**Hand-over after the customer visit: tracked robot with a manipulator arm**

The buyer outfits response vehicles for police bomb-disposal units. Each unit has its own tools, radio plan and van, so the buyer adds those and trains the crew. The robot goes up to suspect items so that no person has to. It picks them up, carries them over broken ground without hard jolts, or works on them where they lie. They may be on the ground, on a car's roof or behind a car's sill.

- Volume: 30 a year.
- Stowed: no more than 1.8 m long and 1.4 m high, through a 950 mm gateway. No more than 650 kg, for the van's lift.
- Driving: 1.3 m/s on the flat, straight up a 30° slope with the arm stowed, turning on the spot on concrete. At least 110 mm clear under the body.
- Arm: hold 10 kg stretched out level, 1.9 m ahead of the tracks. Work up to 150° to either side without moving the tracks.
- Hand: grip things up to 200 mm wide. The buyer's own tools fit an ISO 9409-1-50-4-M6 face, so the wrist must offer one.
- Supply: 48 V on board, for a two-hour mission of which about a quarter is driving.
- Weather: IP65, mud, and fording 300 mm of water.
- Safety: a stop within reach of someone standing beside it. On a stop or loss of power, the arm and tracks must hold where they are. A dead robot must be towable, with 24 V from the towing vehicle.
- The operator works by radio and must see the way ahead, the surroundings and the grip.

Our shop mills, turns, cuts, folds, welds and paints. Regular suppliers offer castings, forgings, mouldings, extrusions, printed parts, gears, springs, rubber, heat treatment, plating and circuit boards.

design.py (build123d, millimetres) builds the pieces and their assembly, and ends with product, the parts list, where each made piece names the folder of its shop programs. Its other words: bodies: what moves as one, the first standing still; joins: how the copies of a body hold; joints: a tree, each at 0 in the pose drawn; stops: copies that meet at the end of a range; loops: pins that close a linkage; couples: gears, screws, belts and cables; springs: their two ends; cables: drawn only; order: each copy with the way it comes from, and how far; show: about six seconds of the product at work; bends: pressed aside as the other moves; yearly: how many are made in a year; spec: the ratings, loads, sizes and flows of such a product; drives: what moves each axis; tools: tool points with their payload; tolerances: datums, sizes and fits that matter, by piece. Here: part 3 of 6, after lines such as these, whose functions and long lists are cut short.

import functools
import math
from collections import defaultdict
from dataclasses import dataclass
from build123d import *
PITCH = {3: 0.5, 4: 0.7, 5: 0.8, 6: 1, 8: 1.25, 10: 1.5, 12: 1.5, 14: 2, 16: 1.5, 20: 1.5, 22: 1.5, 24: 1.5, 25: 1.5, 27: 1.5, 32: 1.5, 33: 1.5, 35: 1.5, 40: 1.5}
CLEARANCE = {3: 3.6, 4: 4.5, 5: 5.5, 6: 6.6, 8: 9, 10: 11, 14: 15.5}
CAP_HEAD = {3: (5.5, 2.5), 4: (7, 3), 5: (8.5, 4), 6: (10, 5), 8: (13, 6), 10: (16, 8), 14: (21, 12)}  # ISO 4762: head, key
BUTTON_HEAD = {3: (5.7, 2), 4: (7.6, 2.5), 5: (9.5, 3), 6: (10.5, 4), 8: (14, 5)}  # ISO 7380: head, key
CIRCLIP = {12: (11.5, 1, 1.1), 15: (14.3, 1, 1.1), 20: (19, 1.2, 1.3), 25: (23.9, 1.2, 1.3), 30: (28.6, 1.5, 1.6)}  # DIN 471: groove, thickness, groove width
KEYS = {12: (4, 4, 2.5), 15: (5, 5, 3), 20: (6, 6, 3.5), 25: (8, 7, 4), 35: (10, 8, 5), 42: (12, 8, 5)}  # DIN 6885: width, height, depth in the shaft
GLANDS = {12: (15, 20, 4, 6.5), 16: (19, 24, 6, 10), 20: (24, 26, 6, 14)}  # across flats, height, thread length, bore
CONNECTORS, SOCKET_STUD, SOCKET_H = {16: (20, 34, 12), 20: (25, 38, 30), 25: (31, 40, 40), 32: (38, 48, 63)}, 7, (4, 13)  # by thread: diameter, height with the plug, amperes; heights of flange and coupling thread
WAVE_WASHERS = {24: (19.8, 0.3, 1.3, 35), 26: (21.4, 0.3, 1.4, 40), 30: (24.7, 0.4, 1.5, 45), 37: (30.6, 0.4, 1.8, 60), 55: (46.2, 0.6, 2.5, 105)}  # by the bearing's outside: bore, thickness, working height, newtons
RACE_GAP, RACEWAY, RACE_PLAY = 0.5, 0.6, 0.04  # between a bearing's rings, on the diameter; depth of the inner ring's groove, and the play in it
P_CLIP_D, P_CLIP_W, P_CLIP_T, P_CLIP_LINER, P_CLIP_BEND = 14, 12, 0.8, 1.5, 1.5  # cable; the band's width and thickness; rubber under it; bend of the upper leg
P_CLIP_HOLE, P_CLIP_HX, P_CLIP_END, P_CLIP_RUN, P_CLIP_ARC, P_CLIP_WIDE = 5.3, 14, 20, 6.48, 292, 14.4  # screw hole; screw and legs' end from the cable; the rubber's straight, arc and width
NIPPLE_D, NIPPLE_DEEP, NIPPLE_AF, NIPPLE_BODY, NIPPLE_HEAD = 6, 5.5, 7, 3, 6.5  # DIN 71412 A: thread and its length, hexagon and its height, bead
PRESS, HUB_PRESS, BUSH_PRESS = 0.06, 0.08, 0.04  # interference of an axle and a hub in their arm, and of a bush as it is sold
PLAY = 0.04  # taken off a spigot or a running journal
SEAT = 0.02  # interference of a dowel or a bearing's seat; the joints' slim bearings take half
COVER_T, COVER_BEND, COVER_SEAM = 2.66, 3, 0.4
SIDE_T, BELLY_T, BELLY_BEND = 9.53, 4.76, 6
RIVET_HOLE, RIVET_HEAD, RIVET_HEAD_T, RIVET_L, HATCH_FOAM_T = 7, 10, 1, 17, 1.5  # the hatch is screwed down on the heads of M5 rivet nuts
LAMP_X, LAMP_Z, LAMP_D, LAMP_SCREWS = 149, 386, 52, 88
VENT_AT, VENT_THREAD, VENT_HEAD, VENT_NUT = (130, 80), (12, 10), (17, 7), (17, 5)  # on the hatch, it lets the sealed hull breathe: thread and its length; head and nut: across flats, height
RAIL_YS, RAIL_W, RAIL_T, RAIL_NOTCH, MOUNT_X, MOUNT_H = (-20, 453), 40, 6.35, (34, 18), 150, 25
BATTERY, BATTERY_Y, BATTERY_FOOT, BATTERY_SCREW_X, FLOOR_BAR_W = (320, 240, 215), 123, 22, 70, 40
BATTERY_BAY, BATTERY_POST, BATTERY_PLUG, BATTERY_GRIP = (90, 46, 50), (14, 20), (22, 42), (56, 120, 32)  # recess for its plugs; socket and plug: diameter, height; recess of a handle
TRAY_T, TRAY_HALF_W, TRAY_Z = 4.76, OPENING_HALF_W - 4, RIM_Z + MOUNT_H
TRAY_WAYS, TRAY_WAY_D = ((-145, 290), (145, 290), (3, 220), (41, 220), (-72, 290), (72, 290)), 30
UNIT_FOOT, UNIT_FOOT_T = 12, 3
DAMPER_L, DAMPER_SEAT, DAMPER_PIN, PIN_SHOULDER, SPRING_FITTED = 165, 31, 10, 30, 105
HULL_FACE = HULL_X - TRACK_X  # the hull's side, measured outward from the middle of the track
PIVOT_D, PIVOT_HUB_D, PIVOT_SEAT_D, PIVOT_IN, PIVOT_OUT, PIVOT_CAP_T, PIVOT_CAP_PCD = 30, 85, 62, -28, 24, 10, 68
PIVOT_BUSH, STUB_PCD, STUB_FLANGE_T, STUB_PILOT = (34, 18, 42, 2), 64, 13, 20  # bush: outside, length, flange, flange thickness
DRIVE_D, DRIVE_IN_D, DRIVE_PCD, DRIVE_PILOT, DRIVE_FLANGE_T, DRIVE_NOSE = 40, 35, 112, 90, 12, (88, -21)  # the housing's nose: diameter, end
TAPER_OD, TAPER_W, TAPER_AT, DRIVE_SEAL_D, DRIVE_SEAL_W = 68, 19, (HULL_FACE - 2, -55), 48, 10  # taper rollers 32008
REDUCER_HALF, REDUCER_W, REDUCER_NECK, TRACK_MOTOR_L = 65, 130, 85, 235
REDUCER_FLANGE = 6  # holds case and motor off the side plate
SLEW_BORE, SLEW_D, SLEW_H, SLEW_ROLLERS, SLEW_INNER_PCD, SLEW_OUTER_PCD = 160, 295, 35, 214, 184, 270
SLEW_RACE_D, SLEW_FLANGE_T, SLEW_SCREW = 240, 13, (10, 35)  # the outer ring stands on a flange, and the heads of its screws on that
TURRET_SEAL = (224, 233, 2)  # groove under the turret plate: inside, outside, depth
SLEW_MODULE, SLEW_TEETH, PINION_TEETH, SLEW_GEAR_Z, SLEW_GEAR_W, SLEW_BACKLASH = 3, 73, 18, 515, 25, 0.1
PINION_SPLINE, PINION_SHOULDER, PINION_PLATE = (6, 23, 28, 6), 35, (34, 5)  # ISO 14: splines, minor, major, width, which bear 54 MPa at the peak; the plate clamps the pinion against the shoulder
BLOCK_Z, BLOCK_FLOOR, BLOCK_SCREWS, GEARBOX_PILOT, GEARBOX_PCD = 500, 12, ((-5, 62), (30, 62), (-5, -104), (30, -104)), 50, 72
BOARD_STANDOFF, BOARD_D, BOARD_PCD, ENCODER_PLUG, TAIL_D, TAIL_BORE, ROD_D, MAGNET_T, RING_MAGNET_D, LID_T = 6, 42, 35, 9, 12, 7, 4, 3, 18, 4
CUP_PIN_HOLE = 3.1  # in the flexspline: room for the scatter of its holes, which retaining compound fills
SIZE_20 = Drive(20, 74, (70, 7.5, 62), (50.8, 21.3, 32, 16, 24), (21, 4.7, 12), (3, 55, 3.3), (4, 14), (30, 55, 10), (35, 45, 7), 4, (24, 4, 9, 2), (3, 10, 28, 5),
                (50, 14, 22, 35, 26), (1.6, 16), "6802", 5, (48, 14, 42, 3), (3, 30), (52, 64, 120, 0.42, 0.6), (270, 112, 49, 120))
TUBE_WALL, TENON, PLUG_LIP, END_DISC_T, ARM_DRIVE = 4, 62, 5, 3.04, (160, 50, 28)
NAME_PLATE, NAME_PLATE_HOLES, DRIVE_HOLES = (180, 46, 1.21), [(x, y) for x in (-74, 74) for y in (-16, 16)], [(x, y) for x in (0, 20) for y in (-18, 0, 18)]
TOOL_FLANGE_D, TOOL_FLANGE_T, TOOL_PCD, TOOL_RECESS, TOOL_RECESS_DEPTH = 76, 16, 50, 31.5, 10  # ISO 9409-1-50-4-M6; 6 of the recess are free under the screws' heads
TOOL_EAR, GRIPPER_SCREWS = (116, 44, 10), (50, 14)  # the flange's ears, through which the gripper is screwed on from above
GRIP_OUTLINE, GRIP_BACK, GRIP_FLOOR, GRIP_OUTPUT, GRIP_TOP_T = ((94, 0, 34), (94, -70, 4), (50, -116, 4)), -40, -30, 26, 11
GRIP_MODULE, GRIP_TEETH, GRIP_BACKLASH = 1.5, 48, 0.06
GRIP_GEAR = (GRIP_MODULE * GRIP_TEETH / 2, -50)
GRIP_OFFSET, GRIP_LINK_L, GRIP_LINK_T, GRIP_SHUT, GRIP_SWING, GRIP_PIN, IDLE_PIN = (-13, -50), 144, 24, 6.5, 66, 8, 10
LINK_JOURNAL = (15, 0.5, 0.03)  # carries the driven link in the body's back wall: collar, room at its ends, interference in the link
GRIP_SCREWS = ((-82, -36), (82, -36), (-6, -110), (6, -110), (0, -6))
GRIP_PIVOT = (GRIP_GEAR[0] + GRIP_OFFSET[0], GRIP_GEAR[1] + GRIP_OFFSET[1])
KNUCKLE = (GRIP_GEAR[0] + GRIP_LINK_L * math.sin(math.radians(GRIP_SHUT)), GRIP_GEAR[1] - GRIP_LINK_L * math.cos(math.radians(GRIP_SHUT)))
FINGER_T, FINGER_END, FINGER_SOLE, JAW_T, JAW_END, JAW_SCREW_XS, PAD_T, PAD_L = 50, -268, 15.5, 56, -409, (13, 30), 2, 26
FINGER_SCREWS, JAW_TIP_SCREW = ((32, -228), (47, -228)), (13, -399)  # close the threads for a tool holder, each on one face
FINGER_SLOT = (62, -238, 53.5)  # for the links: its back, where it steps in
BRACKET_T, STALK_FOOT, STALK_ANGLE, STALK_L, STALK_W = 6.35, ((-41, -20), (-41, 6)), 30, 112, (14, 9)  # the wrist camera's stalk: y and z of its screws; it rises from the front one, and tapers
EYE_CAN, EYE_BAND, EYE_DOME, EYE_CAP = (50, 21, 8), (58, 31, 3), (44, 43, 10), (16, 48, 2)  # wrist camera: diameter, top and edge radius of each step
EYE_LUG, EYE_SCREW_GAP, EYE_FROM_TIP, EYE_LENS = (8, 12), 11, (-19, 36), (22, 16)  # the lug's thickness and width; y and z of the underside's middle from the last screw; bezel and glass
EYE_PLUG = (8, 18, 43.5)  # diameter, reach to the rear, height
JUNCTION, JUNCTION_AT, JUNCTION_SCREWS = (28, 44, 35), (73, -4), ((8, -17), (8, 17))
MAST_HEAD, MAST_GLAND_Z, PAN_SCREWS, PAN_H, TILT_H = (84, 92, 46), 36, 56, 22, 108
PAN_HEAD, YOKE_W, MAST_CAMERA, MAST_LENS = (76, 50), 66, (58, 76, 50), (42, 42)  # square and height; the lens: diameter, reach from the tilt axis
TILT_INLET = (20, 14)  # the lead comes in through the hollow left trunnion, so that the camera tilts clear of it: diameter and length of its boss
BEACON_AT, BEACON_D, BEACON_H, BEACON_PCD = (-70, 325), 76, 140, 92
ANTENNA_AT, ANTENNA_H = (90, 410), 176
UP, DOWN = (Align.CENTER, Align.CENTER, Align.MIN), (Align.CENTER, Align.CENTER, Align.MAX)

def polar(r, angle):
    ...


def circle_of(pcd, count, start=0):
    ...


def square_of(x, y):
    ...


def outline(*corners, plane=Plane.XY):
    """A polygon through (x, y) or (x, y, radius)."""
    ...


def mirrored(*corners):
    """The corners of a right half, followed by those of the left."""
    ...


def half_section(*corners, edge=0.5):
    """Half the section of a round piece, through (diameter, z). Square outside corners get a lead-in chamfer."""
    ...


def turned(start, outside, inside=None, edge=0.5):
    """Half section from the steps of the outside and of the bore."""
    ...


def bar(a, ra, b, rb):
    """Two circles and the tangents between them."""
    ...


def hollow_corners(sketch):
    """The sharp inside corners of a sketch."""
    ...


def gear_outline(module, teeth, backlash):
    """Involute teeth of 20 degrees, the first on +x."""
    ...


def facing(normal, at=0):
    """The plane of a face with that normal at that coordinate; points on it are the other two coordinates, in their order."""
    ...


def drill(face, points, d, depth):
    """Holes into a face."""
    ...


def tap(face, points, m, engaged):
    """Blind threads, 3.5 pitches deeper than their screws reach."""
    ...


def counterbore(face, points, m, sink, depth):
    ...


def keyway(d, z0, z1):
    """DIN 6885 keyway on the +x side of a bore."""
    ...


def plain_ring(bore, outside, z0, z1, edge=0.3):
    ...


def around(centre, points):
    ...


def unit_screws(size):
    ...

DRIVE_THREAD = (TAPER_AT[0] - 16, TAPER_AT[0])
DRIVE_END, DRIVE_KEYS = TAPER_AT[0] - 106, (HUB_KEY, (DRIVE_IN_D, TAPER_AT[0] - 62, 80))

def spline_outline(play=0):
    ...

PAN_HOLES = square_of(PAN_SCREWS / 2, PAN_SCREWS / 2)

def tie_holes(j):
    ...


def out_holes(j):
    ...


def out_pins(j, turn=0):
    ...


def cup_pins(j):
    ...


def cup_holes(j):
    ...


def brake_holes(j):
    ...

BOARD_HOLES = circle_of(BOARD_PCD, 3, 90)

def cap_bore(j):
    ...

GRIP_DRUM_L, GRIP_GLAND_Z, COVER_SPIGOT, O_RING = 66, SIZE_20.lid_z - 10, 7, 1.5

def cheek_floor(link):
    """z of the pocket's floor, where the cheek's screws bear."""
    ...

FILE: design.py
def make_cheek(link):
    joint, (height, width) = link.tip, link.section
    j, inner, outer, back = joint.drive, joint.output_x, joint.output_x - joint.cheek_t, link.end - link.lap
    with BuildPart() as cheek:
        with BuildSketch(Plane.XY.offset(outer)) as side:
            with Locations((link.length, 0)):
                Circle(j.d / 2)
            add(outline((back, -height / 2), (link.length, -height / 2), (link.length, height / 2), (back, height / 2)))
            fillet(hollow_corners(side.sketch_local), 20)
        extrude(amount=joint.cheek_t)
        with BuildSketch(Plane.XY.offset(inner)):  # the pad that lies on the tube runs on to the drum
            add(outline((back, -height / 2), (link.length, -height / 2), (link.length, height / 2), (back, height / 2)))
            with Locations((link.length, 0)):
                Circle(j.d / 2 + 2, mode=Mode.SUBTRACT)
        extrude(amount=-inner - width / 2)
        nose = link.length - j.d / 2 - 14
        wide, rim = height / 2 - 6, link.end - 5
        extrude(outline((back + 4, -wide, 7), (rim, -wide, 7), (rim, wide, 7), (back + 4, wide, 7), plane=Plane.XY.offset(outer)), cheek_floor(link) - outer, mode=Mode.SUBTRACT)
        if nose - rim > 40:
            extrude(outline((rim + 7, -wide, 7), (nose, -0.7 * wide, 7), (nose, 0.7 * wide, 7), (rim + 7, wide, 7), plane=Plane.XY.offset(outer)), joint.cheek_t / 4, mode=Mode.SUBTRACT)
        axis = (link.length, 0)
        drill(facing("+z", inner), [axis], j.seal[0], j.pilot)
        drill(facing("-z", outer), around(axis, out_holes(j)), CLEARANCE[j.out[1]], joint.cheek_t)
        drill(facing("-z", outer), around(axis, circle_of(joint.cone[2], 4, 45)), joint.cone[3], joint.cheek_t)
        drill(facing("-z", outer), link.tip_holes, CLEARANCE[link.screw], -outer)
        drill(facing("-z", outer), link.pin_holes, link.pin[0] - SEAT, -outer)
        drill(facing("-z", outer), around(axis, out_pins(j)), j.pins[0] + SEAT, joint.cheek_t)
    return cheek.part


CONE_SEAT = 8


def disc_holes(joint):
    return circle_of(joint.cone[1] - 14, 4)


def make_cone(joint):
    """Covers the output's screws. Its own four sit in scallops."""
    j, (height, tip, pcd, m) = joint.drive, joint.cone
    room = j.out[0] + CAP_HEAD[j.out[1]][0] + 3
    with BuildPart() as cone:
        revolve(half_section((room, 0), (j.d - 2, 0), (j.d - 2, CONE_SEAT + 2), (tip, height), (tip - 28, height), (tip - 28, height - 14), (room, j.out[1] + 4)), Axis.Z)
        drill(facing("+z", height), circle_of(pcd, 4, 45), round(4.2 * m), height - CONE_SEAT)
        drill(facing("-z"), circle_of(pcd, 4, 45), CLEARANCE[m], CONE_SEAT)
        tap(facing("+z", height), disc_holes(joint), 4, 7)
    return cone.part


def make_end_disc(joint):
    with BuildPart() as disc:
        Cylinder(joint.cone[1] / 2, END_DISC_T, align=UP)
        drill(facing("-z"), disc_holes(joint), CLEARANCE[4], END_DISC_T)
    return disc.part


# ================================================================ gripper
TOOL_SCREWS = circle_of(TOOL_PCD, 4, 45)
TOOL_DOWEL = (TOOL_PCD / 2, 0)
GRIP_FRONT, GRIP_FACE = GRIP_OUTPUT + 1, GRIP_OUTPUT + SIZE_20.drum_z
EAR_SCREWS = square_of(*GRIPPER_SCREWS)
JUNCTION_FOOT, GRIP_SIDE = EAR_SCREWS[2:], GRIP_OUTLINE[0][0]


def make_tool_flange():
    """In the roll drive's coordinates. The standard face takes other tools."""
    j, face = SIZE_20, -TOOL_FLANGE_T
    with BuildPart() as flange:
        with BuildSketch(Plane.XY.offset(face)) as ears:
            Circle(TOOL_FLANGE_D / 2)
            RectangleRounded(*TOOL_EAR[:2], 6)
            fillet(hollow_corners(ears.sketch_local), 8)
        extrude(amount=TOOL_EAR[2])
        Cylinder(TOOL_FLANGE_D / 2, TOOL_FLANGE_T, align=DOWN)
        top = facing("+z")
        drill(top, [(0, 0)], j.seal[0], j.pilot)
        drill(facing("-z", face), [(0, 0)], TOOL_RECESS, TOOL_RECESS_DEPTH)
        drill(top, out_holes(j), CLEARANCE[4], TOOL_FLANGE_T)
        drill(top, out_pins(j), j.pins[0] + SEAT, TOOL_FLANGE_T)
        drill(top, [*TOOL_SCREWS, TOOL_DOWEL], 6, TOOL_FLANGE_T)
        drill(top, EAR_SCREWS, CLEARANCE[6], TOOL_FLANGE_T)
    return flange.part


def make_gripper_body():
    x, y = GRIP_GEAR
    with BuildPart() as body:
        extrude(outline(*mirrored(*GRIP_OUTLINE), plane=Plane.XY.offset(GRIP_BACK)), GRIP_FRONT - GRIP_BACK)
        room, slots = [(x + 39, y - 24, 20), (x - 10, -130)], [(x + 39, y + 2, 4), (110, y + 2), (110, -130)]
        for side, floor in ((room, GRIP_FLOOR), (slots, -GRIP_LINK_T / 2 - 1)):  # the links swing out through the slots
            corners = mirrored((x + 39, -GRIP_TOP_T, 20), *side, (11, -130), (11, -104, 4))
            extrude(outline(*corners, plane=Plane.XY.offset(floor)), GRIP_FRONT - floor, mode=Mode.SUBTRACT)
        with Locations(Plane.ZX.location):
            Cylinder((TOOL_RECESS - PLAY) / 2, 3, align=UP)
        back, wall = facing("-z", GRIP_BACK), GRIP_FLOOR - GRIP_BACK
        drill(back, [GRIP_GEAR], IDLE_PIN - SEAT, wall)
        drill(back, [(-x, y)], IDLE_PIN + 2, wall)  # for the bush of the driven link's journal
        drill(back, mirrored(GRIP_PIVOT), GRIP_PIN - SEAT, wall)
        tap(facing("+z", GRIP_FRONT), GRIP_SCREWS, 4, 9)
        drill(facing("+y"), [TOOL_DOWEL], 6 - SEAT, GRIP_TOP_T)
        drill(facing("+y"), EAR_SCREWS, 6, GRIP_TOP_T)
        tap(facing("+x", GRIP_SIDE), STALK_FOOT, 4, 10)
    return body.part


def make_front_plate():
    """Closes the gripper, and is the bearing cap of its drive."""
    j, motor = SIZE_20, (-GRIP_GEAR[0], GRIP_GEAR[1])
    with BuildPart() as plate:
        extrude(outline(*mirrored(*GRIP_OUTLINE), plane=Plane.XY.offset(GRIP_FRONT)), GRIP_FACE - GRIP_FRONT - 3)
        with BuildSketch(Plane.XY.offset(GRIP_FRONT)):
            with Locations((0, GRIP_GEAR[1])):
                SlotCenterToCenter(2 * GRIP_GEAR[0], j.d + 4)
        extrude(amount=GRIP_FACE - GRIP_FRONT)
        front, inside, low = facing("+z", GRIP_FACE), facing("-z", GRIP_FRONT), 1
        for d, z in cap_bore(j):
            drill(front, [motor], d, j.drum_z - low)
            low = z
        counterbore(inside, around(motor, tie_holes(j)), j.tie[0], j.tie[2], j.drum_z)
        drill(inside, [GRIP_GEAR], IDLE_PIN + SEAT, j.drum_z)
        drill(inside, mirrored(GRIP_PIVOT), GRIP_PIN + SEAT, j.drum_z)
        drill(inside, GRIP_SCREWS, CLEARANCE[4], j.drum_z)
    return plate.part


def grip_gear(hole, bore, turn):
    with BuildPart() as gear:
        with BuildSketch(Plane.XY.offset(GRIP_LINK_T / 2)):
            add(gear_outline(GRIP_MODULE, GRIP_TEETH, GRIP_BACKLASH))
        extrude(amount=GRIP_OUTPUT - GRIP_LINK_T / 2)
        front = facing("+z", GRIP_OUTPUT)
        drill(front, [(0, 0)], SIZE_20.seal[0] + 0.12, SIZE_20.pilot)  # with room for the quench
        drill(front, [(0, 0)], bore, GRIP_OUTPUT)
        drill(front, circle_of(SIZE_20.out[0], 8, 22.5 + turn), hole, GRIP_OUTPUT)
        drill(front, out_pins(SIZE_20, turn), SIZE_20.pins[0] + SEAT, GRIP_OUTPUT)
    return gear.part


GEAR_TURNS = (-GRIP_SHUT, GRIP_SHUT - 180 / GRIP_TEETH)  # of each link against its gear's first tooth


def make_drive_gear():
    return grip_gear(CLEARANCE[4], IDLE_PIN + 2, GEAR_TURNS[0])


def make_idle_gear():
    return grip_gear(4, IDLE_PIN + 2, GEAR_TURNS[1])


def make_outer_link():
    tip = (0, -GRIP_LINK_L)
    with BuildPart() as link:
        with BuildSketch() as side:
            Circle(18.5)
            add(bar((0, 0), 8, tip, 8.5))
            fillet(hollow_corners(side.sketch_local), 12)
        extrude(amount=GRIP_LINK_T / 2, both=True)
        back = facing("-z", -GRIP_LINK_T / 2)
        drill(back, [(0, 0)], IDLE_PIN + 2, GRIP_LINK_T)
        drill(back, [tip], GRIP_PIN + 2, GRIP_LINK_T)
        drill(back, out_holes(SIZE_20), CLEARANCE[4], GRIP_LINK_T)
        drill(facing("+z", GRIP_LINK_T / 2), out_pins(SIZE_20), SIZE_20.pins[0] - SEAT, SIZE_20.pins[3] + 1)
    return link.part


def make_inner_link():
    ends = [(0, 0), (0, -GRIP_LINK_L)]
    with BuildPart() as link:
        extrude(bar(ends[0], 8, ends[1], 8), GRIP_LINK_T / 2, both=True)
        drill(facing("-z", -GRIP_LINK_T / 2), ends, GRIP_PIN + 2, GRIP_LINK_T)
    return link.part


def make_link_journal():
    """Pressed into the driven link up to its collar, so that the link is borne on both sides."""
    collar, room, press = LINK_JOURNAL
    with BuildPart() as journal:
        revolve(turned(GRIP_BACK, [(IDLE_PIN - PLAY, GRIP_FLOOR + room), (collar, -GRIP_LINK_T / 2), (IDLE_PIN + 2 + press, GRIP_LINK_T / 2 - room)]), Axis.Z)
    return journal.part


def make_back_spacer(pin):
    return plain_ring(pin + 0.2, pin + 6, GRIP_FLOOR, -GRIP_LINK_T / 2 - 0.2)


def make_front_spacer():
    return plain_ring(GRIP_PIN + 0.2, GRIP_PIN + 6, GRIP_LINK_T / 2 + 0.2, GRIP_FRONT)


FINGER_PINS = [KNUCKLE, (KNUCKLE[0] + GRIP_OFFSET[0], KNUCKLE[1] + GRIP_OFFSET[1])]


def make_finger():
    top, sole = KNUCKLE[1] + 12, FINGER_END + FINGER_SOLE
    with BuildPart() as finger:
        extrude(outline((65, top, 5), (40, top, 5), (3, -250, 4), (3, FINGER_END), (42, FINGER_END), (65, -244, 6)), FINGER_T / 2, both=True)
        half, (back, low, knee) = GRIP_LINK_T / 2 + 0.2, FINGER_SLOT
        extrude(outline((0, -half), (0, half), (low, half, 7.5), (low, -half, 7.5), plane=Plane.YZ), back, mode=Mode.SUBTRACT)
        extrude(outline((-half, 0), (half, 0), (half, knee, 7.5), (-half, knee, 7.5), plane=Plane.ZX.offset(sole)), -sole, mode=Mode.SUBTRACT)
        drill(facing("+z", FINGER_T / 2), FINGER_PINS, GRIP_PIN - SEAT, FINGER_T)
        tap(facing("+z", FINGER_T / 2), FINGER_SCREWS, 3, 4)
        counterbore(facing("+y", sole), [(x, 0) for x in JAW_SCREW_XS], 6, 7, FINGER_SOLE)
    return finger.part


def make_jaw():
    """Flat at the tip, hollow behind it for round things."""
    with BuildPart() as jaw:
        with BuildSketch():
            add(outline((3, FINGER_END), (40, FINGER_END), (37, -302, 5), (44, -311, 3), (43, -362, 6), (20, JAW_END, 3), (PAD_T, JAW_END), (PAD_T, -370), (3, -300)))
            with Locations((-36, -342)):
                Circle(58, mode=Mode.SUBTRACT)
        extrude(amount=JAW_T / 2, both=True)
        tap(facing("+y", FINGER_END), [(x, 0) for x in JAW_SCREW_XS], 6, 12)
        tap(facing("-z", -JAW_T / 2), [JAW_TIP_SCREW], 3, 4)
    return jaw.part


def make_jaw_pad():
    with BuildPart() as pad:
        Box(JAW_T, PAD_L - 6, PAD_T, align=UP)
    return pad.part


def on_stalk(length):
    """y and z of a place that far up the stalk."""
    return around(STALK_FOOT[1], [polar(length, 90 - STALK_ANGLE)])[0]


EYE_SCREWS = [on_stalk(STALK_L - EYE_SCREW_GAP), on_stalk(STALK_L)]
EYE_AT = (GRIP_SIDE + BRACKET_T + EYE_LUG[0] / 2, *around(EYE_SCREWS[1], [EYE_FROM_TIP])[0])


def make_camera_bracket():
    """A stalk that rises forward from the gripper's left side. Drawn flat: x up, y forward."""
    root, tip = (width / 2 for width in STALK_W)
    with BuildPart() as bracket:
        with BuildSketch() as side:
            add(bar(STALK_FOOT[0], root, STALK_FOOT[1], root))
            add(bar(STALK_FOOT[1], root, EYE_SCREWS[1], tip))
            fillet(hollow_corners(side.sketch_local), 20)
        extrude(amount=BRACKET_T)
        drill(facing("-z"), STALK_FOOT, CLEARANCE[4], BRACKET_T)
        drill(facing("-z"), EYE_SCREWS, CLEARANCE[3], BRACKET_T)
    return bracket.part


def make_junction_plate():
    """Flat; y points forward. It lies under the two left screws of the tool flange."""
    with BuildPart() as plate:
        with BuildSketch():
            add(bar(JUNCTION_FOOT[0], 8, JUNCTION_FOOT[1], 8))
            with Locations(JUNCTION_AT):
                RectangleRounded(JUNCTION[0] + 6, JUNCTION[1] + 2, 2)
        extrude(amount=BRACKET_T)
        drill(facing("-z"), JUNCTION_FOOT, CLEARANCE[6], BRACKET_T)
        drill(facing("-z"), around(JUNCTION_AT, JUNCTION_SCREWS), 3, BRACKET_T)
    return plate.part


# ================================================================ bought parts, to their catalogue sizes
def hexagon(flats, z=0):
    with BuildSketch(Plane.XY.offset(z)) as sketch:
        RegularPolygon(flats / 2, 6, major_radius=False)
    return sketch.sketch


def make_screw(standard, m, length):
    shank = [(0, -length), (0.8 * m, -length), (m, 0.1 * m - length), (m, 0)]
    with BuildPart() as screw:
        if standard == "ISO4017":
            revolve(half_section(*shank, (0, 0), edge=0), Axis.Z)
            extrude(hexagon(1.6 * m), 0.64 * m)
        else:
            (head, key), high = (CAP_HEAD[m], m) if standard == "ISO4762" else (BUTTON_HEAD[m], 0.55 * m)
            crown = [(head, 0.9 * m), (head - 0.18 * m, m)] if standard == "ISO4762" else [(head, 0.08 * m), (0.9 * head, 0.22 * m), (1.25 * key, high)]
            revolve(half_section(*shank, (head, 0), *crown, (0, high), edge=0), Axis.Z)
            extrude(hexagon(key, high), -0.55 * high, mode=Mode.SUBTRACT)
    return screw.part


def make_set_screw(m, length):
    with BuildPart() as screw:
        revolve(turned(-length, [(m, 0)]), Axis.Z)
        extrude(hexagon(m / 2), -length / 2, mode=Mode.SUBTRACT)
    return screw.part


def make_shoulder_screw():
    with BuildPart() as screw:
        revolve(turned(-PIN_SHOULDER - 11, [(8, -PIN_SHOULDER), (DAMPER_PIN - PLAY, 0), (16, 7)]), Axis.Z)
        extrude(hexagon(5, 7), -4, mode=Mode.SUBTRACT)
    return screw.part


def make_nut(m, flats, height):
    with BuildPart() as nut:
        extrude(hexagon(flats), height)
        Hole(m / 2)
    return nut.part


def make_locking_nut():
    with BuildPart() as nut:
        extrude(hexagon(8), 4.7)
        revolve(half_section((0, 4.7), (7.5, 4.7), (6.4, 6.2), (0, 6.2), edge=0), Axis.Z)
        Hole(2.5)
    return nut.part


def make_rivet_nut():  # drawn before its collar is upset under the sheet
    with BuildPart() as nut:
        revolve(turned(-RIVET_L, [(RIVET_HOLE, 0), (RIVET_HEAD, RIVET_HEAD_T)], [(0, 2 - RIVET_L), (5, -6.5), (5.6, RIVET_HEAD_T)], 0.2), Axis.Z)
    return nut.part


def make_standoff(m, length, stud):
    with BuildPart() as standoff:
        extrude(hexagon({3: 5.5, 4: 7}[m]), length)
        Cylinder(m / 2, stud, align=DOWN)
        drill(facing("+z", length), [(0, 0)], m, min(length - 1, 9))
    return standoff.part


def make_pin(d, length):
    with BuildPart() as pin:
        revolve(turned(0, [(d, length)], edge=0.3), Axis.Z)
    return pin.part


def make_key(d, z, length):
    width, height, depth = KEYS[d]
    with BuildPart() as key:
        with BuildSketch(Plane.YZ.offset(d / 2 - depth)):
            with Locations((0, z)):
                SlotOverall(length, width, rotation=90)
        extrude(amount=height)
    return key.part


def make_circlip(d):
    (groove, t, _), wide = CIRCLIP[d], 0.08 * d + 1.1
    lugs = [polar(groove / 2 + 0.6 * wide, k * 20) for k in (-1, 1)]
    with BuildPart() as clip:
        with BuildSketch():
            with Locations((-0.2 * wide, 0)):
                Circle(groove / 2 + 0.8 * wide)
            with Locations(lugs):
                Circle(0.65 * wide)
                Circle(0.3 * wide, mode=Mode.SUBTRACT)
            Circle(groove / 2, mode=Mode.SUBTRACT)
            Rectangle(d, 2 * lugs[1][1] - 1.1 * wide, align=(Align.MIN, Align.CENTER), mode=Mode.SUBTRACT)
        extrude(amount=t)
    return clip.part


def make_race(size, inner, split=0.32):  # balls or rollers are drawn as one ridge
    """One ring of a rolling bearing. Balls and seals go with the outer; they run in the inner ring's raceway, which keeps the two together."""
    bore, outside, width = size
    between, middle = bore + split * (outside - bore), width / 2
    groove = lambda d, depth: [(d, middle - depth), (d - 2 * depth, middle), (d, middle + depth)]
    seat, d, depth = (bore, between, RACEWAY) if inner else (outside, between + RACE_GAP, RACEWAY + RACE_GAP / 2 - RACE_PLAY)
    with BuildPart() as ring:
        revolve(half_section((seat, 0), (d, 0), *groove(d, depth), (d, width), (seat, width), edge=0.3), Axis.Z)
    return ring.part


def make_lip_seal(shaft, outside, width):
    with BuildPart() as seal:
        revolve(half_section((outside, 0), (outside, width), (outside - 2.5, width), (outside - 2.5, 1.5), (shaft + 3.5, 1.5), (shaft + 3, width - 1.5), (shaft - 0.4, width - 2.5), (shaft + 1.5, 0), edge=0), Axis.Z)
    return seal.part


def make_v_ring(shaft, outside, width):
    """Grips its shaft; its lip runs on a face at z = 0."""
    bore, neck = shaft - 1.1, width / 2
    with BuildPart() as ring:
        revolve(half_section((bore, -width), (outside - 1, -width), (outside - 1, -neck - 0.1), (shaft + 3, 0.1 - neck), (outside, -0.4), (outside - 1.4, 0.3), (bore, -0.4 * width), edge=0), Axis.Z)
    return ring.part

def make_turret_seal():
    """Sits in the turret plate's groove; its lip leans outward on the slewing ring, 1 below the plate."""
    inside, outside, depth = TURRET_SEAL
    with BuildPart() as seal:
        revolve(half_section((inside, depth), (outside, depth), (outside, 0.6), (inside + 4, 0.6), (outside, -0.7), (outside - 1.4, -1.3), (inside, 0.2), edge=0), Axis.Z)
    return seal.part


def make_o_ring(bore):
    with BuildPart() as ring:
        Torus((bore + O_RING) / 2, O_RING / 2)
    return ring.part


def make_flanged_bush():
    outside, length, flange, t = PIVOT_BUSH
    with BuildPart() as bush:
        revolve(turned(-length, [(outside + BUSH_PRESS, 0), (flange, t)], [(PIVOT_D + 0.02, t)], 0.3), Axis.Z)
    return bush.part


def make_gland(m):
    flats, height, thread, bore = GLANDS[m]
    with BuildPart() as gland:
        revolve(half_section((0, -thread), (m, -thread), (m, 0), (flats - 1, 0), (flats - 1, height - 4), (bore + 3, height), (0, height), edge=0), Axis.Z)
        extrude(hexagon(flats), 4)
        extrude(hexagon(flats, 0.35 * height), 0.35 * height)
        Hole(bore / 2)
    return gland.part


def make_p_clip_band():
    """The cable runs along y; the screw is at +x."""
    r, b = P_CLIP_D / 2 + P_CLIP_LINER + P_CLIP_T / 2, P_CLIP_BEND + P_CLIP_T / 2  # to the middle of the band: the loop, the upper leg's bend
    zl, zu = r + P_CLIP_T / 2, 1.5 * P_CLIP_T + 0.2
    fall = math.asin((zl - zu - b) / (r + b))
    xb, deg = (r + b) * math.cos(fall), math.degrees(fall)
    with BuildPart() as band:
        with BuildLine(Plane.XZ) as path:
            Line((P_CLIP_END, P_CLIP_T / 2), (0, P_CLIP_T / 2))
            CenterArc((0, zl), r, -90, -270 - deg)
            CenterArc((xb, zu + b), b, 180 - deg, 90 + deg)
            Line((xb, zu), (P_CLIP_END, zu))
        with BuildSketch(Plane(origin=(P_CLIP_END, 0, P_CLIP_T / 2), x_dir=(0, 1, 0), z_dir=(-1, 0, 0))):
            Rectangle(P_CLIP_W, P_CLIP_T)
        sweep(path=path.line)
        with Locations((P_CLIP_HX, 0)):
            Cylinder(P_CLIP_HOLE / 2, 10, mode=Mode.SUBTRACT)
        fillet(band.edges().filter_by(Axis.Z).group_by(Axis.X)[-1], 0.4 * P_CLIP_W)  # the legs' rounded ends
    return band.part


def make_p_clip_liner():
    zl = P_CLIP_D / 2 + P_CLIP_LINER + P_CLIP_T
    with BuildPart() as liner:
        with BuildSketch(Plane.YZ) as channel:  # a channel that grips the band's edges
            with Locations((0, (P_CLIP_T + P_CLIP_LINER - 0.8) / 2)):
                Rectangle(P_CLIP_WIDE, P_CLIP_T + P_CLIP_LINER + 0.8)
            with Locations((0, P_CLIP_T / 2)):
                Rectangle(P_CLIP_W + 0.1, P_CLIP_T + 0.1, mode=Mode.SUBTRACT)
            with Locations((0, -0.5)):
                Rectangle(P_CLIP_W - 4, 1.2, mode=Mode.SUBTRACT)
        extrude(amount=P_CLIP_RUN)
        revolve(channel.sketch, axis=Axis((0, 0, zl), (0, 1, 0)), revolution_arc=P_CLIP_ARC)
        split(bisect_by=Plane.XY)  # the screw presses the lips flat on the face below
    return liner.part


def make_grease_nipple():
    with BuildPart() as nipple:
        Cylinder(NIPPLE_D / 2, NIPPLE_DEEP, align=DOWN)
        chamfer(nipple.edges().group_by(Axis.Z)[0], 0.6)
        with BuildSketch():
            RegularPolygon(NIPPLE_AF / 2, 6, major_radius=False, rotation=30)
        extrude(amount=NIPPLE_BODY)
        with BuildSketch(Plane(origin=(0, 0, NIPPLE_BODY), x_dir=(1, 0, 0), z_dir=(0, -1, 0))):  # half the head
            Polygon((0, 0), (3, 0), (2.45, 1.4), (2.45, 2.8), (NIPPLE_HEAD / 2, 3.8), (NIPPLE_HEAD / 2, 4.9), (1.6, 7.5), (0, 7.5), align=None)
        revolve(axis=Axis.Z)
        with Locations((0, 0, NIPPLE_BODY + 7.5)):
            Cylinder(1, 1, mode=Mode.SUBTRACT)
            with Locations((0, 0, -0.9)):
                Sphere(0.9)  # the ball that closes it
        with Locations((0, 0, -NIPPLE_DEEP)):
            Cylinder(1.25, NIPPLE_DEEP + NIPPLE_BODY, align=UP, mode=Mode.SUBTRACT)
    return nipple.part


def make_wave_washer(outside):
    """Three waves, drawn 0.1 into the face on each side."""
    bore, t, high, _ = WAVE_WASHERS[outside]
    wave = (high + 0.2 - t) / 2
    rims = [Edge.make_spline([(*polar(d / 2, a), wave * (1 + math.cos(math.radians(3 * a))) - 0.1) for a in range(0, 360, 10)], periodic=True) for d in (bore, outside - 0.4)]
    with BuildPart() as washer:
        extrude(Face.make_surface_from_curves(*rims), t, dir=(0, 0, 1))
    return washer.part


def make_socket(m):
    (d, height, amperes), (flange, top) = CONNECTORS[m], SOCKET_H
    with BuildPart() as socket:
        revolve(turned(-SOCKET_STUD, [(m, top)], [(0, flange), (m - 4, top)]), Axis.Z)
        extrude(hexagon(d - 1), flange - 1)
        with Locations((m / 2 - 2, 0, flange)):
            Box(2, 2, top - flange - 1, align=UP)  # its key
    return socket.part


def make_cable_plug(m):
    """In its socket's coordinates."""
    (d, height, amperes), (flange, top) = CONNECTORS[m], SOCKET_H
    with BuildPart() as plug:
        revolve(turned(flange, [(d, top + 6), (d - 3, height - 6), (d - 7, height)], [(m, top), (0, height)], 0.8), Axis.Z)
        with Locations((0, 0, top)):
            Cylinder(m / 2 - 3.2, top - flange - 1, align=DOWN)
    return plug.part


def make_circular_spline(j):
    with BuildPart() as ring:
        add(plain_ring(j.cup[0] + 0.2, j.spline[0], j.spline_z, j.flange_z, 0.7))
        drill(facing("+z", j.flange_z), tie_holes(j), CLEARANCE[j.tie[0]], j.spline[1])
    return ring.part


def make_flexspline(j):
    (pitch, depth, boss, bore, pcd), low = j.cup, j.cup_z
    d, t = pitch - 0.5, 0.012 * pitch
    with BuildPart() as cup:
        revolve(half_section((bore, low), (boss, low), (boss, low + t), (d - 8 * t, low + t), (d, low + 5 * t), (d, j.flange_z - 0.3), (d - 2.4 * t, j.flange_z - 0.3), (d - 2.4 * t, low + 5.5 * t),
                             (d - 9 * t, low + 2 * t), (boss, low + 2 * t), (boss, low + j.boss_t), (bore, low + j.boss_t), edge=0), Axis.Z)
        drill(facing("-z", low), cup_holes(j), CLEARANCE[j.cup_screw[0]], j.boss_t)
        if j is SIZE_20:
            drill(facing("-z", low), cup_pins(j), CUP_PIN_HOLE, j.boss_t)
    return cup.part


def make_wave_generator(j):
    d, top = 0.955 * j.cup[0], j.flange_z - 0.5
    with BuildPart() as plug:
        revolve(turned(j.spline_z, [(d, top), (j.hub[0], j.hub_z)], [(j.hub[2], j.hub_z)], 0.3), Axis.Z)
        revolve(outline((0.4 * d, top), (0.4 * d, top - 3), (0.46 * d, top - 3), (0.46 * d, top), plane=Plane.XZ), Axis.Z, mode=Mode.SUBTRACT)  # the flexible bearing's balls run here
        keyway(j.hub[2], j.spline_z, j.hub_z)
    return plug.part


def make_stator(j):
    d, stack, length, bore, _ = j.motor
    low, high, over = j.stack_z, j.stack_z + stack, (length - stack) / 2
    with BuildPart() as stator:
        revolve(turned(low - over, [(d - 4, low), (d, high), (d - 4, high + over)], [(bore + 2.6, low), (bore, high), (bore + 2.6, high + over)], 0), Axis.Z)
        with Locations((0, 0, low - over), (0, 0, high + over)):
            with PolarLocations((d + bore) / 4, 12, 15):
                Box(d / 4, 1, 1.5 * over, mode=Mode.SUBTRACT)  # between the coils
    return stator.part


def make_rotor(j):
    return plain_ring(j.motor[4], j.motor[3] - 1.2, j.stack_z - 2, j.stack_z + j.motor[1] + 2)


def make_brake(j):
    d, height, pcd, m = j.brake
    with BuildPart() as brake:
        revolve(turned(j.brake_z, [(d, j.tail_z)], [(20, j.brake_z + 2), (pcd - m - 2, j.brake_z + 5), (20, j.tail_z)], 0.4), Axis.Z)
        back = facing("+z", j.tail_z)
        drill(back, brake_holes(j), CLEARANCE[m], height)
        drill(back, BOARD_HOLES, 3, 7)
    return brake.part


def make_brake_rotor(j):
    d, height, pcd, m = j.brake
    with BuildPart() as rotor:
        revolve(turned(j.brake_z + 0.5, [(19, j.brake_z + 2.2), (pcd - m - 3, j.brake_z + 4.8), (19, j.tail_z)], edge=0), Axis.Z)
        with BuildSketch(Plane.XY.offset(j.brake_z)):
            Circle(TAIL_D / 2)
            with Locations((TAIL_D / 2 - 1, 0)):
                Rectangle(2, TAIL_D, align=(Align.MIN, Align.CENTER), mode=Mode.SUBTRACT)
        extrude(amount=height, mode=Mode.SUBTRACT)
    return rotor.part


def arm_turn(pivot, eye, top, travel):
    """The angle through which an arm turns while its damper shortens by that travel."""
    arm, base = Vector(eye) - Vector(pivot), Vector(top) - Vector(pivot)
    opposite = lambda side: math.degrees(math.acos((arm.length**2 + base.length**2 - side**2) / (2 * arm.length * base.length)))
    return round(math.copysign(1, arm.cross(base).Z) * (opposite(DAMPER_L) - opposite(DAMPER_L - travel)), 3) + 0


COLLAR_T, COLLAR_THREAD, PISTON_Z, PISTON_T, CLEVIS = 6, (-20, 30), -86, 8, 19.8  # the collar's thread: start, length; PISTON_Z: where the piston stops on the way out


def make_damper_body(strut):
    """Origin in the upper eye, whose pin lies along x."""
    with BuildPart() as body:
        Cylinder(12.5, 20, rotation=(0, 90, 0))
        Cylinder(12.5, 30, mode=Mode.INTERSECT)
        revolve(turned(PISTON_Z - 6, [(strut.d, COLLAR_THREAD[0]), (18, -8)], [(10.1, PISTON_Z), (22, PISTON_Z + strut.droop + PISTON_T + strut.bump), (0, -8)], 0), Axis.Z)
        drill(facing("+x", 10), [(0, 0)], DAMPER_PIN + 0.05, 20)
    return body.part


def make_damper_rod(strut):
    seat, piston = -DAMPER_SEAT - SPRING_FITTED, PISTON_Z + strut.droop
    with BuildPart() as rod:
        revolve(turned(seat - 5, [(strut.spring[1] + 2, seat), (10, piston), (21.9, piston + PISTON_T)], edge=0), Axis.Z)
        extrude(Plane.YZ * bar((0, seat - 11), 9, (0, -DAMPER_L), 10.5), CLEVIS, both=True)
        with Locations((0, 0, seat - 9)):
            Box(2 * (PIN_SHOULDER - CLEVIS), 30, 40, align=DOWN, mode=Mode.SUBTRACT)
        drill(facing("+x", CLEVIS), [(0, -DAMPER_L)], DAMPER_PIN + 0.05, CLEVIS)
        drill(facing("-x", -CLEVIS), [(0, -DAMPER_L)], 8, CLEVIS)
    return rod.part


def make_slotted_nut(m, d, height):
    with BuildPart() as nut:
        add(plain_ring(m, d, 0, height, 0.8))
        with PolarLocations(d / 2, 4):
            Box(5, 6, height, align=UP, mode=Mode.SUBTRACT)
    return nut.part


def make_taper_race(inner):
    """The cup's back lies on z = 0; the rollers go with the cone."""
    with BuildPart() as race:
        if inner:
            revolve(half_section((DRIVE_D, 0), (48, 0), (48, 2), (57.2, 2), (63.2, 14.5), (55, 16.5), (55, TAPER_W), (DRIVE_D, TAPER_W)), Axis.Z)
        else:
            revolve(half_section((56.4, 0), (TAPER_OD, 0), (TAPER_OD, 14.5), (63.4, 14.5)), Axis.Z)
    return race.part


REDUCER_FACE = HULL_FACE - SIDE_T
REDUCER_BACK = REDUCER_FACE - REDUCER_FLANGE - REDUCER_W
REDUCER_MIDDLE, SET_SCREW_AT = REDUCER_BACK + REDUCER_W / 2, 20
QUILL_D, QUILL_BEARING = 55, (80, REDUCER_BACK + 10, 13)  # its bearing: outside, place, width
TRACK_SERVO, TURRET_SERVO = (130, TRACK_MOTOR_L, 110, 145, 8, 22, 50), (60, 150, 50, 70, 5, 14, 30)  # square, length, pilot, bolt circle, screw, shaft, shaft length


def make_track_reducer():
    """In the drive shaft's coordinates, with the motor on +x."""
    square, _, pilot, pcd, m, shaft, _ = TRACK_SERVO
    with BuildPart() as case:
        with BuildSketch(Plane.XY.offset(REDUCER_BACK)):
            add(outline((-REDUCER_HALF, -REDUCER_HALF, 25), (REDUCER_NECK, -REDUCER_HALF), (REDUCER_NECK, REDUCER_HALF), (-REDUCER_HALF, REDUCER_HALF, 25)))
        extrude(amount=REDUCER_W)
        with Locations((0, 0, REDUCER_FACE)):
            Cylinder(REDUCER_HALF - 0.5, REDUCER_FLANGE, align=DOWN)
            Cylinder((DRIVE_PILOT - PLAY) / 2, 4, align=UP)
        flange, neck = facing("+z", REDUCER_FACE), facing("+x", REDUCER_NECK)
        drill(facing("+z", REDUCER_FACE + 4), [(0, 0)], 62, 11)
        drill(flange, [(0, 0)], QUILL_D + 0.2, REDUCER_FACE - REDUCER_BACK)
        drill(facing("-z", QUILL_BEARING[1] - 0.1), [(0, 0)], QUILL_BEARING[0] + 0.2, QUILL_BEARING[2] + 0.2)
        drill(flange, circle_of(DRIVE_PCD, 6), 10, 22)
        drill(neck, [(0, REDUCER_MIDDLE)], pilot, 6)
        drill(neck, [(0, REDUCER_MIDDLE)], shaft + 14.2, REDUCER_NECK)
        drill(neck, around((0, REDUCER_MIDDLE), circle_of(pcd, 4, 45)), m, 18)
        drill(facing("+y", REDUCER_HALF), [(REDUCER_NECK - SET_SCREW_AT, REDUCER_MIDDLE)], 8, 2 * REDUCER_HALF)
    return case.part


def make_track_reducer_output():
    """The hollow shaft, located by the reducer's own bearing; the drive shaft floats in it on its key."""
    race, start, width = QUILL_BEARING
    with BuildPart() as quill:
        revolve(turned(REDUCER_BACK, [(QUILL_D, start), (race, start + width), (QUILL_D, DRIVE_THREAD[0])], [(DRIVE_IN_D, DRIVE_THREAD[0])]), Axis.Z)
        keyway(DRIVE_IN_D, DRIVE_END, REDUCER_FACE)
    return quill.part


def make_reducer_input(servo, length):
    """The keyed sleeve for the motor's shaft, in the motor's coordinates."""
    shaft, reach = servo[5:]
    with BuildPart() as sleeve:
        revolve(turned(7, [(shaft + 14, length)], [(shaft, reach + 1), (0, length)]), Axis.Z)
        with Locations((shaft / 2, 0, 7)):
            Box(4.6, 5, reach - 6, align=UP, mode=Mode.SUBTRACT)
        drill(facing("+y", shaft / 2 + 7), [(0, SET_SCREW_AT)], 6, 9)
    return sleeve.part


def make_servo(servo):
    square, length, pilot, pcd, m, shaft, _ = servo
    half, corner = square / 2, 0.3 * square
    with BuildPart() as case:
        with BuildSketch():
            RectangleRounded(square, square, 0.06 * square)
        extrude(amount=-1.5 * m)
        extrude(outline(*mirrored((half - corner, half), (half, half - corner), (half, corner - half), (half - corner, -half))), -length)
        Cylinder((pilot - PLAY) / 2, 4, align=UP)
        with Locations((0, half, 14 - length)):
            Box(26, 12, 24)  # sockets for power, brake and encoder
        drill(facing("+z", 4), [(0, 0)], shaft + 0.2, 44)
        drill(facing("+z"), circle_of(pcd, 4, 45), CLEARANCE[m], 1.5 * m)
    return case.part


def make_servo_shaft(servo):
    with BuildPart() as shaft:
        revolve(turned(-39.8, [(servo[5], servo[6])]), Axis.Z)
        with Locations((servo[5] / 2, 0, 8)):
            Box(4, 5, servo[6] - 10, align=UP)  # its key
    return shaft.part


GEARBOX_INPUT, GEARBOX_DEEP = (-95, -62, -42), 80  # the motor's face, from the output


def make_turret_gearbox():
    """Origin in its mounting face, on the output."""
    (x, y, z), (square, _, pilot, pcd, m, shaft, _) = GEARBOX_INPUT, TURRET_SERVO
    with BuildPart() as case:
        extrude(outline((-50, y - 31, 8), (50, y - 31, 8), (50, 50, 20), (-50, 50, 20)), -GEARBOX_DEEP)
        with Locations((x, y, z)):
            Box(-x, square + 2, square + 2, align=(Align.MIN, Align.CENTER, Align.CENTER))
        Cylinder((GEARBOX_PILOT - PLAY) / 2, 4, align=UP)
        drill(facing("+z", 4), [(0, 0)], PINION_SHOULDER + 0.2, 24)
        drill(facing("+z", -20), [(0, 0)], 94, 45)
        drill(facing("+z"), circle_of(GEARBOX_PCD, 4, 45), 6, 14)
        drill(facing("-x", x), [(y, z)], pilot, 6)
        drill(facing("-x", x), [(y, z)], shaft + 14.2, 120.2)
        drill(facing("-x", x), around((y, z), circle_of(pcd, 4, 45)), m, 12)
        drill(facing("+z"), [(x + SET_SCREW_AT, y)], 8, -z)
    return case.part


PINION_SEAT = SLEW_GEAR_Z - BLOCK_Z
SPLINE_END = PINION_SEAT + SLEW_GEAR_W - 1


def make_turret_gearbox_output():
    with BuildPart() as shaft:
        revolve(turned(-64.8, [(93.6, -20.2), (PINION_SHOULDER, PINION_SEAT)], edge=0), Axis.Z)
        extrude(Plane.XY.offset(PINION_SEAT) * spline_outline(PLAY / 2), SPLINE_END - PINION_SEAT)
        tap(facing("+z", SPLINE_END), [(0, 0)], 8, 15)
    return shaft.part


def make_slewing_ring(inner):
    with BuildPart() as ring:
        if inner:
            add(plain_ring(SLEW_BORE, SLEW_ROLLERS - 0.3, 0, SLEW_H, 1))
            drill(facing("-z"), circle_of(SLEW_INNER_PCD, 12, 15), 10, SLEW_H)
        else:
            revolve(turned(0, [(SLEW_D, SLEW_FLANGE_T), (SLEW_RACE_D, SLEW_H)], [(SLEW_ROLLERS + 0.3, SLEW_H)], 1), Axis.Z)
            drill(facing("-z"), circle_of(SLEW_OUTER_PCD, 12, 15), CLEARANCE[SLEW_SCREW[0]], SLEW_FLANGE_T)
    return ring.part


def make_battery():
    w, l, h = BATTERY
    posts = [(x, y - BATTERY_Y, h - BATTERY_BAY[2]) for x, y in TRAY_WAYS[2:4]]
    with BuildPart() as battery:
        Box(w, l, h, align=UP)
        fillet(battery.edges().filter_by(Axis.Z), 8)
        Box(2 * BATTERY_SCREW_X + 30, l + 2 * BATTERY_FOOT, 4, align=UP)
        with Locations(((posts[0][0] + posts[1][0]) / 2, (l - BATTERY_BAY[1]) / 2, h)):
            Box(*BATTERY_BAY, align=DOWN, mode=Mode.SUBTRACT)
        with Locations(posts):
            Cylinder(BATTERY_POST[0] / 2, BATTERY_POST[1], align=UP)  # insulated sockets
        with Locations([(k * (w / 2 - 45), 0, h) for k in (-1, 1)]):
            Box(*BATTERY_GRIP, align=DOWN, mode=Mode.SUBTRACT)
            Box(16, BATTERY_GRIP[1], 10, align=DOWN)  # handles
        drill(facing("-z"), square_of(BATTERY_SCREW_X, (l + BATTERY_FOOT) / 2), CLEARANCE[8], 4)
    return battery.part


def make_battery_plug():
    with BuildPart() as plug:
        revolve(turned(0, [(BATTERY_PLUG[0], BATTERY_PLUG[1] - 10), (16, BATTERY_PLUG[1])], [(BATTERY_POST[0] - PLAY, BATTERY_POST[1]), (0, BATTERY_PLUG[1])]), Axis.Z)
    return plug.part


def make_rubber_mount():
    with BuildPart() as mount:
        revolve(turned(-6, [(6, 0), (25, MOUNT_H)], [(0, MOUNT_H - 8), (6, MOUNT_H)], 0), Axis.Z)
    return mount.part


def make_grommet():
    with BuildPart() as grommet:
        revolve(turned(-2, [(TRAY_WAY_D + 3, 0), (TRAY_WAY_D, TRAY_T), (TRAY_WAY_D + 3, TRAY_T + 2)], [(TRAY_WAY_D - 6, TRAY_T + 2)]), Axis.Z)
    return grommet.part


def make_unit(size):
    """A cased unit with a foot at each end, cooling ribs if it is large, and its terminals along the top."""
    w, l, h = size
    with BuildPart() as unit:
        Box(w, l, h - 6, align=UP)
        Box(w, l + 2 * UNIT_FOOT, UNIT_FOOT_T, align=UP)
        with Locations([(0, k * (l / 2 - 9), 0) for k in (-1, 1)]):
            Box(w - 8, 14, h, align=UP)
        if w > 100:
            with GridLocations(12, 0, w // 12, 1):
                Box(3, l - 44, h - 1, align=UP)
        drill(facing("-z"), unit_screws(size), CLEARANCE[4], UNIT_FOOT_T)
    return unit.part


def make_arm_drive():
    """Servo drive for the inside of a link, its sockets facing the lid."""
    w, l, h = ARM_DRIVE
    with BuildPart() as drive:
        Box(w, l, h - 8, align=UP)
        Box(w - 14, 20, h, align=UP)
        drill(facing("-z"), DRIVE_HOLES + NAME_PLATE_HOLES, 4, 9)
    return drive.part


def make_panel_part(thread, head, height, behind):
    with BuildPart() as part:
        revolve(turned(-behind, [(thread - 2, -12), (thread, 0), (thread + 7, 5), (thread - 2, height / 2), (head, height)], edge=1), Axis.Z)
    return part.part


def make_lamp():
    """Its flange lies behind the cover."""
    with BuildPart() as lamp:
        revolve(half_section((0, -42), (40, -42), (LAMP_D, -30), (LAMP_D, COVER_T + 2), (LAMP_D - 6, COVER_T + 2), (LAMP_D - 8, COVER_T), (20, COVER_T + 3), (0, COVER_T + 3.5)), Axis.Z)
        with BuildSketch():
            SlotCenterToCenter(LAMP_SCREWS, 16)
        extrude(amount=-6)
        drill(facing("+z"), [(k * LAMP_SCREWS / 2, 0) for k in (-1, 1)], 4, 6)
    return lamp.part


def make_beacon():
    r, dome = BEACON_D / 2, BEACON_D / 2 - 3
    with BuildPart() as beacon:
        with BuildSketch(Plane.XZ):
            with BuildLine():
                Polyline((0, BEACON_H), (0, 0), (BEACON_PCD / 2 + 7, 0), (BEACON_PCD / 2 + 7, 3), (r - 2, 3), (r - 2, 16), (r, 18), (r, 72), (r + 3, 75), (r + 3, 92), (dome, 96), (dome, BEACON_H - dome))
                RadiusArc((dome, BEACON_H - dome), (0, BEACON_H), -dome)
            make_face()
        revolve(axis=Axis.Z)
        drill(facing("-z"), circle_of(BEACON_PCD, 4, 45), CLEARANCE[5], 3)
    return beacon.part


def make_antenna():
    with BuildPart() as antenna:
        revolve(half_section((0, -12), (12, -12), (12, 0), (34, 0), (34, 5), (22, 10), (13, 22), (10, 60), (12, 64), (12, ANTENNA_H), (0, ANTENNA_H), edge=1), Axis.Z)
    return antenna.part


def make_vent():  # the membrane and its air ways under the cap aren't drawn
    (m, length), (flats, height) = VENT_THREAD, VENT_HEAD
    with BuildPart() as vent:
        revolve(turned(-length, [(m, 0), (flats - 1, height)]), Axis.Z)
        extrude(hexagon(flats), height / 2)
    return vent.part


def make_pan_base():
    with BuildPart() as base:
        with BuildSketch():
            RectangleRounded(PAN_SCREWS + 14, PAN_SCREWS + 14, 6)
        extrude(amount=8)
        revolve(turned(0, [(62, PAN_H - 12), (30, PAN_H)]), Axis.Z)
        drill(facing("-z"), PAN_HOLES, 5, 8)
    return base.part


def make_pan_head():
    low, (square, height), half = PAN_H - 11.8, PAN_HEAD, YOKE_W / 2
    with BuildPart() as head:
        with BuildSketch(Plane.XY.offset(low)):
            RectangleRounded(square, square, 14)
        extrude(amount=height)
        chamfer(head.faces().sort_by(Axis.Z)[-1].edges(), 5)
        extrude(Plane.YZ * bar((0, low + height - 9), 20, (0, TILT_H), 12), half, both=True)
        with Locations((0, 0, low + height)):
            Box(MAST_CAMERA[0] + 0.4, square, TILT_H, align=UP, mode=Mode.SUBTRACT)
        drill(facing("-z", low), [(0, 0)], 30.2, 12)
        drill(facing("+x", half), [(0, TILT_H)], 10.1, YOKE_W)
        with Locations((half, 0, TILT_H)):
            Cylinder(TILT_INLET[0] / 2, TILT_INLET[1], rotation=(0, 90, 0), align=UP)
    return head.part


def make_mast_camera():
    lens, reach = MAST_LENS
    with BuildPart() as camera:
        Box(*MAST_CAMERA)
        fillet(camera.edges().filter_by(Axis.Y), 6)
        Cylinder(5, YOKE_W - 1, rotation=(0, 90, 0))
        Cylinder(lens / 2, reach, rotation=(90, 0, 0), align=UP)
        drill(facing("-y", -reach), [(0, 0)], lens - 10, 5)
    return camera.part


def make_junction_box():
    with BuildPart() as box:
        Box(*JUNCTION, align=DOWN)
        fillet(box.edges().filter_by(Axis.Z), 4)
        drill(facing("+z"), JUNCTION_SCREWS, CLEARANCE[3], JUNCTION[2])
    return box.part


EYE_THREADS = facing("-x", -EYE_LUG[0] / 2), [(EYE_AT[2] - z, y - EYE_AT[1]) for y, z in EYE_SCREWS], 3, EYE_LUG[0]


def make_wrist_camera():
    """A round can under a domed lid. It looks down, toward the jaws; its lug and its plug point to the rear, +y."""
    tiers, (plug, reach, plug_z), (bezel, glass), lug = (EYE_CAN, EYE_BAND, EYE_DOME, EYE_CAP), EYE_PLUG, EYE_LENS, EYE_THREADS[1][0]
    corners = [(0, 0), (EYE_CAN[0] / 2, 0, EYE_CAN[2]), (EYE_CAN[0] / 2, EYE_CAN[1]), (EYE_BAND[0] / 2, EYE_CAN[1], 1)]
    for (d, top, edge), above in zip(tiers[1:], [*tiers[2:], (0,)]):
        corners += [(d / 2, top, edge), (above[0] / 2, top)]
    with BuildPart() as camera:
        revolve(outline(*corners, plane=Plane.XZ), Axis.Z)
        extrude(Plane.YZ * bar(lug, EYE_LUG[1] / 2, around(lug, [polar(28, 180 - STALK_ANGLE)])[0], EYE_LUG[1] / 2), EYE_LUG[0] / 2, both=True)
        with Locations((0, 0, plug_z)):
            Cylinder(plug / 2, reach, rotation=(-90, 0, 0), align=UP)
        Cylinder(bezel / 2, 1.5, align=DOWN)
        drill(facing("-z", -1.5), [(0, 0)], glass, 2)
        drill(*EYE_THREADS)
    return camera.part


# ================================================================ the list of pieces, their copies and the order of assembly
PIECES, MAKERS, PLACES, BODIES = {}, {}, defaultdict(list), defaultdict(list, hull=[])
JOINS, JOINTS, STOPS, LOOPS, COUPLES, SPRINGS, MOTORS, BENDS, CABLES = ([] for _ in range(9))
ALUMINIUM, MILD, S355, C45, ALLOY, STAINLESS = "aluminium 6061-T6", "mild steel S235", "structural steel S355", "steel C45", "alloy steel 42CrMo4", "stainless steel 303"
GEAR_PAINT, HULL_PAINT, YELLOW, MAST_PAINT = "#1c2624 paint", "#b8b6a6 paint", "#ffc400 paint", "#12283a paint"


def made(name, material, finish, maker, *sizes, **words):
    PIECES[name] = {"folder": name.lower().replace(" ", "_"), "material": material, "finish": finish, **words}
    MAKERS[name] = functools.cache(functools.partial(maker, *sizes))
    return name


def bought(name, sold_as, maker, *sizes, **words):
    PIECES.setdefault(name, {"bought": sold_as, **words})
    MAKERS.setdefault(name, functools.cache(functools.partial(maker, *sizes)))
    return name


def threads(face, points, m, depth, male=False):
    forward, axis, at = face
    end = at - depth if forward else at + depth
    return [{"male": male, "d": m, "pitch": PITCH[m], "from": [*p[:axis], at, *p[axis:]], "to": [*p[:axis], end, *p[axis:]]} for p in points]


def stud(m, length):
    return threads(facing("+z"), [(0, 0)], m, length, True)


def frame(origin, x, z):
    return Plane(origin, x_dir=x, z_dir=z).location


def point(place, *xyz):
    return [round(v, 3) for v in (place * Pos(*xyz)).position]


def way(place, *xyz):
    return [round(v, 6) for v in (place * Pos(*xyz)).position - place.position]


def on(place, face, points):
    """Places on a face of a piece, their z out of it."""
    forward, axis, at = face
    normal = [(1 if forward else -1) * (k == axis) for k in range(3)]
    return [place * Plane((*p[:axis], at, *p[axis:]), z_dir=normal).location for p in points]


def copy_of(piece, body, place):
    PLACES[piece].append(place)
    BODIES[body].append(f"{piece}-{len(PLACES[piece])}")
    return BODIES[body][-1]
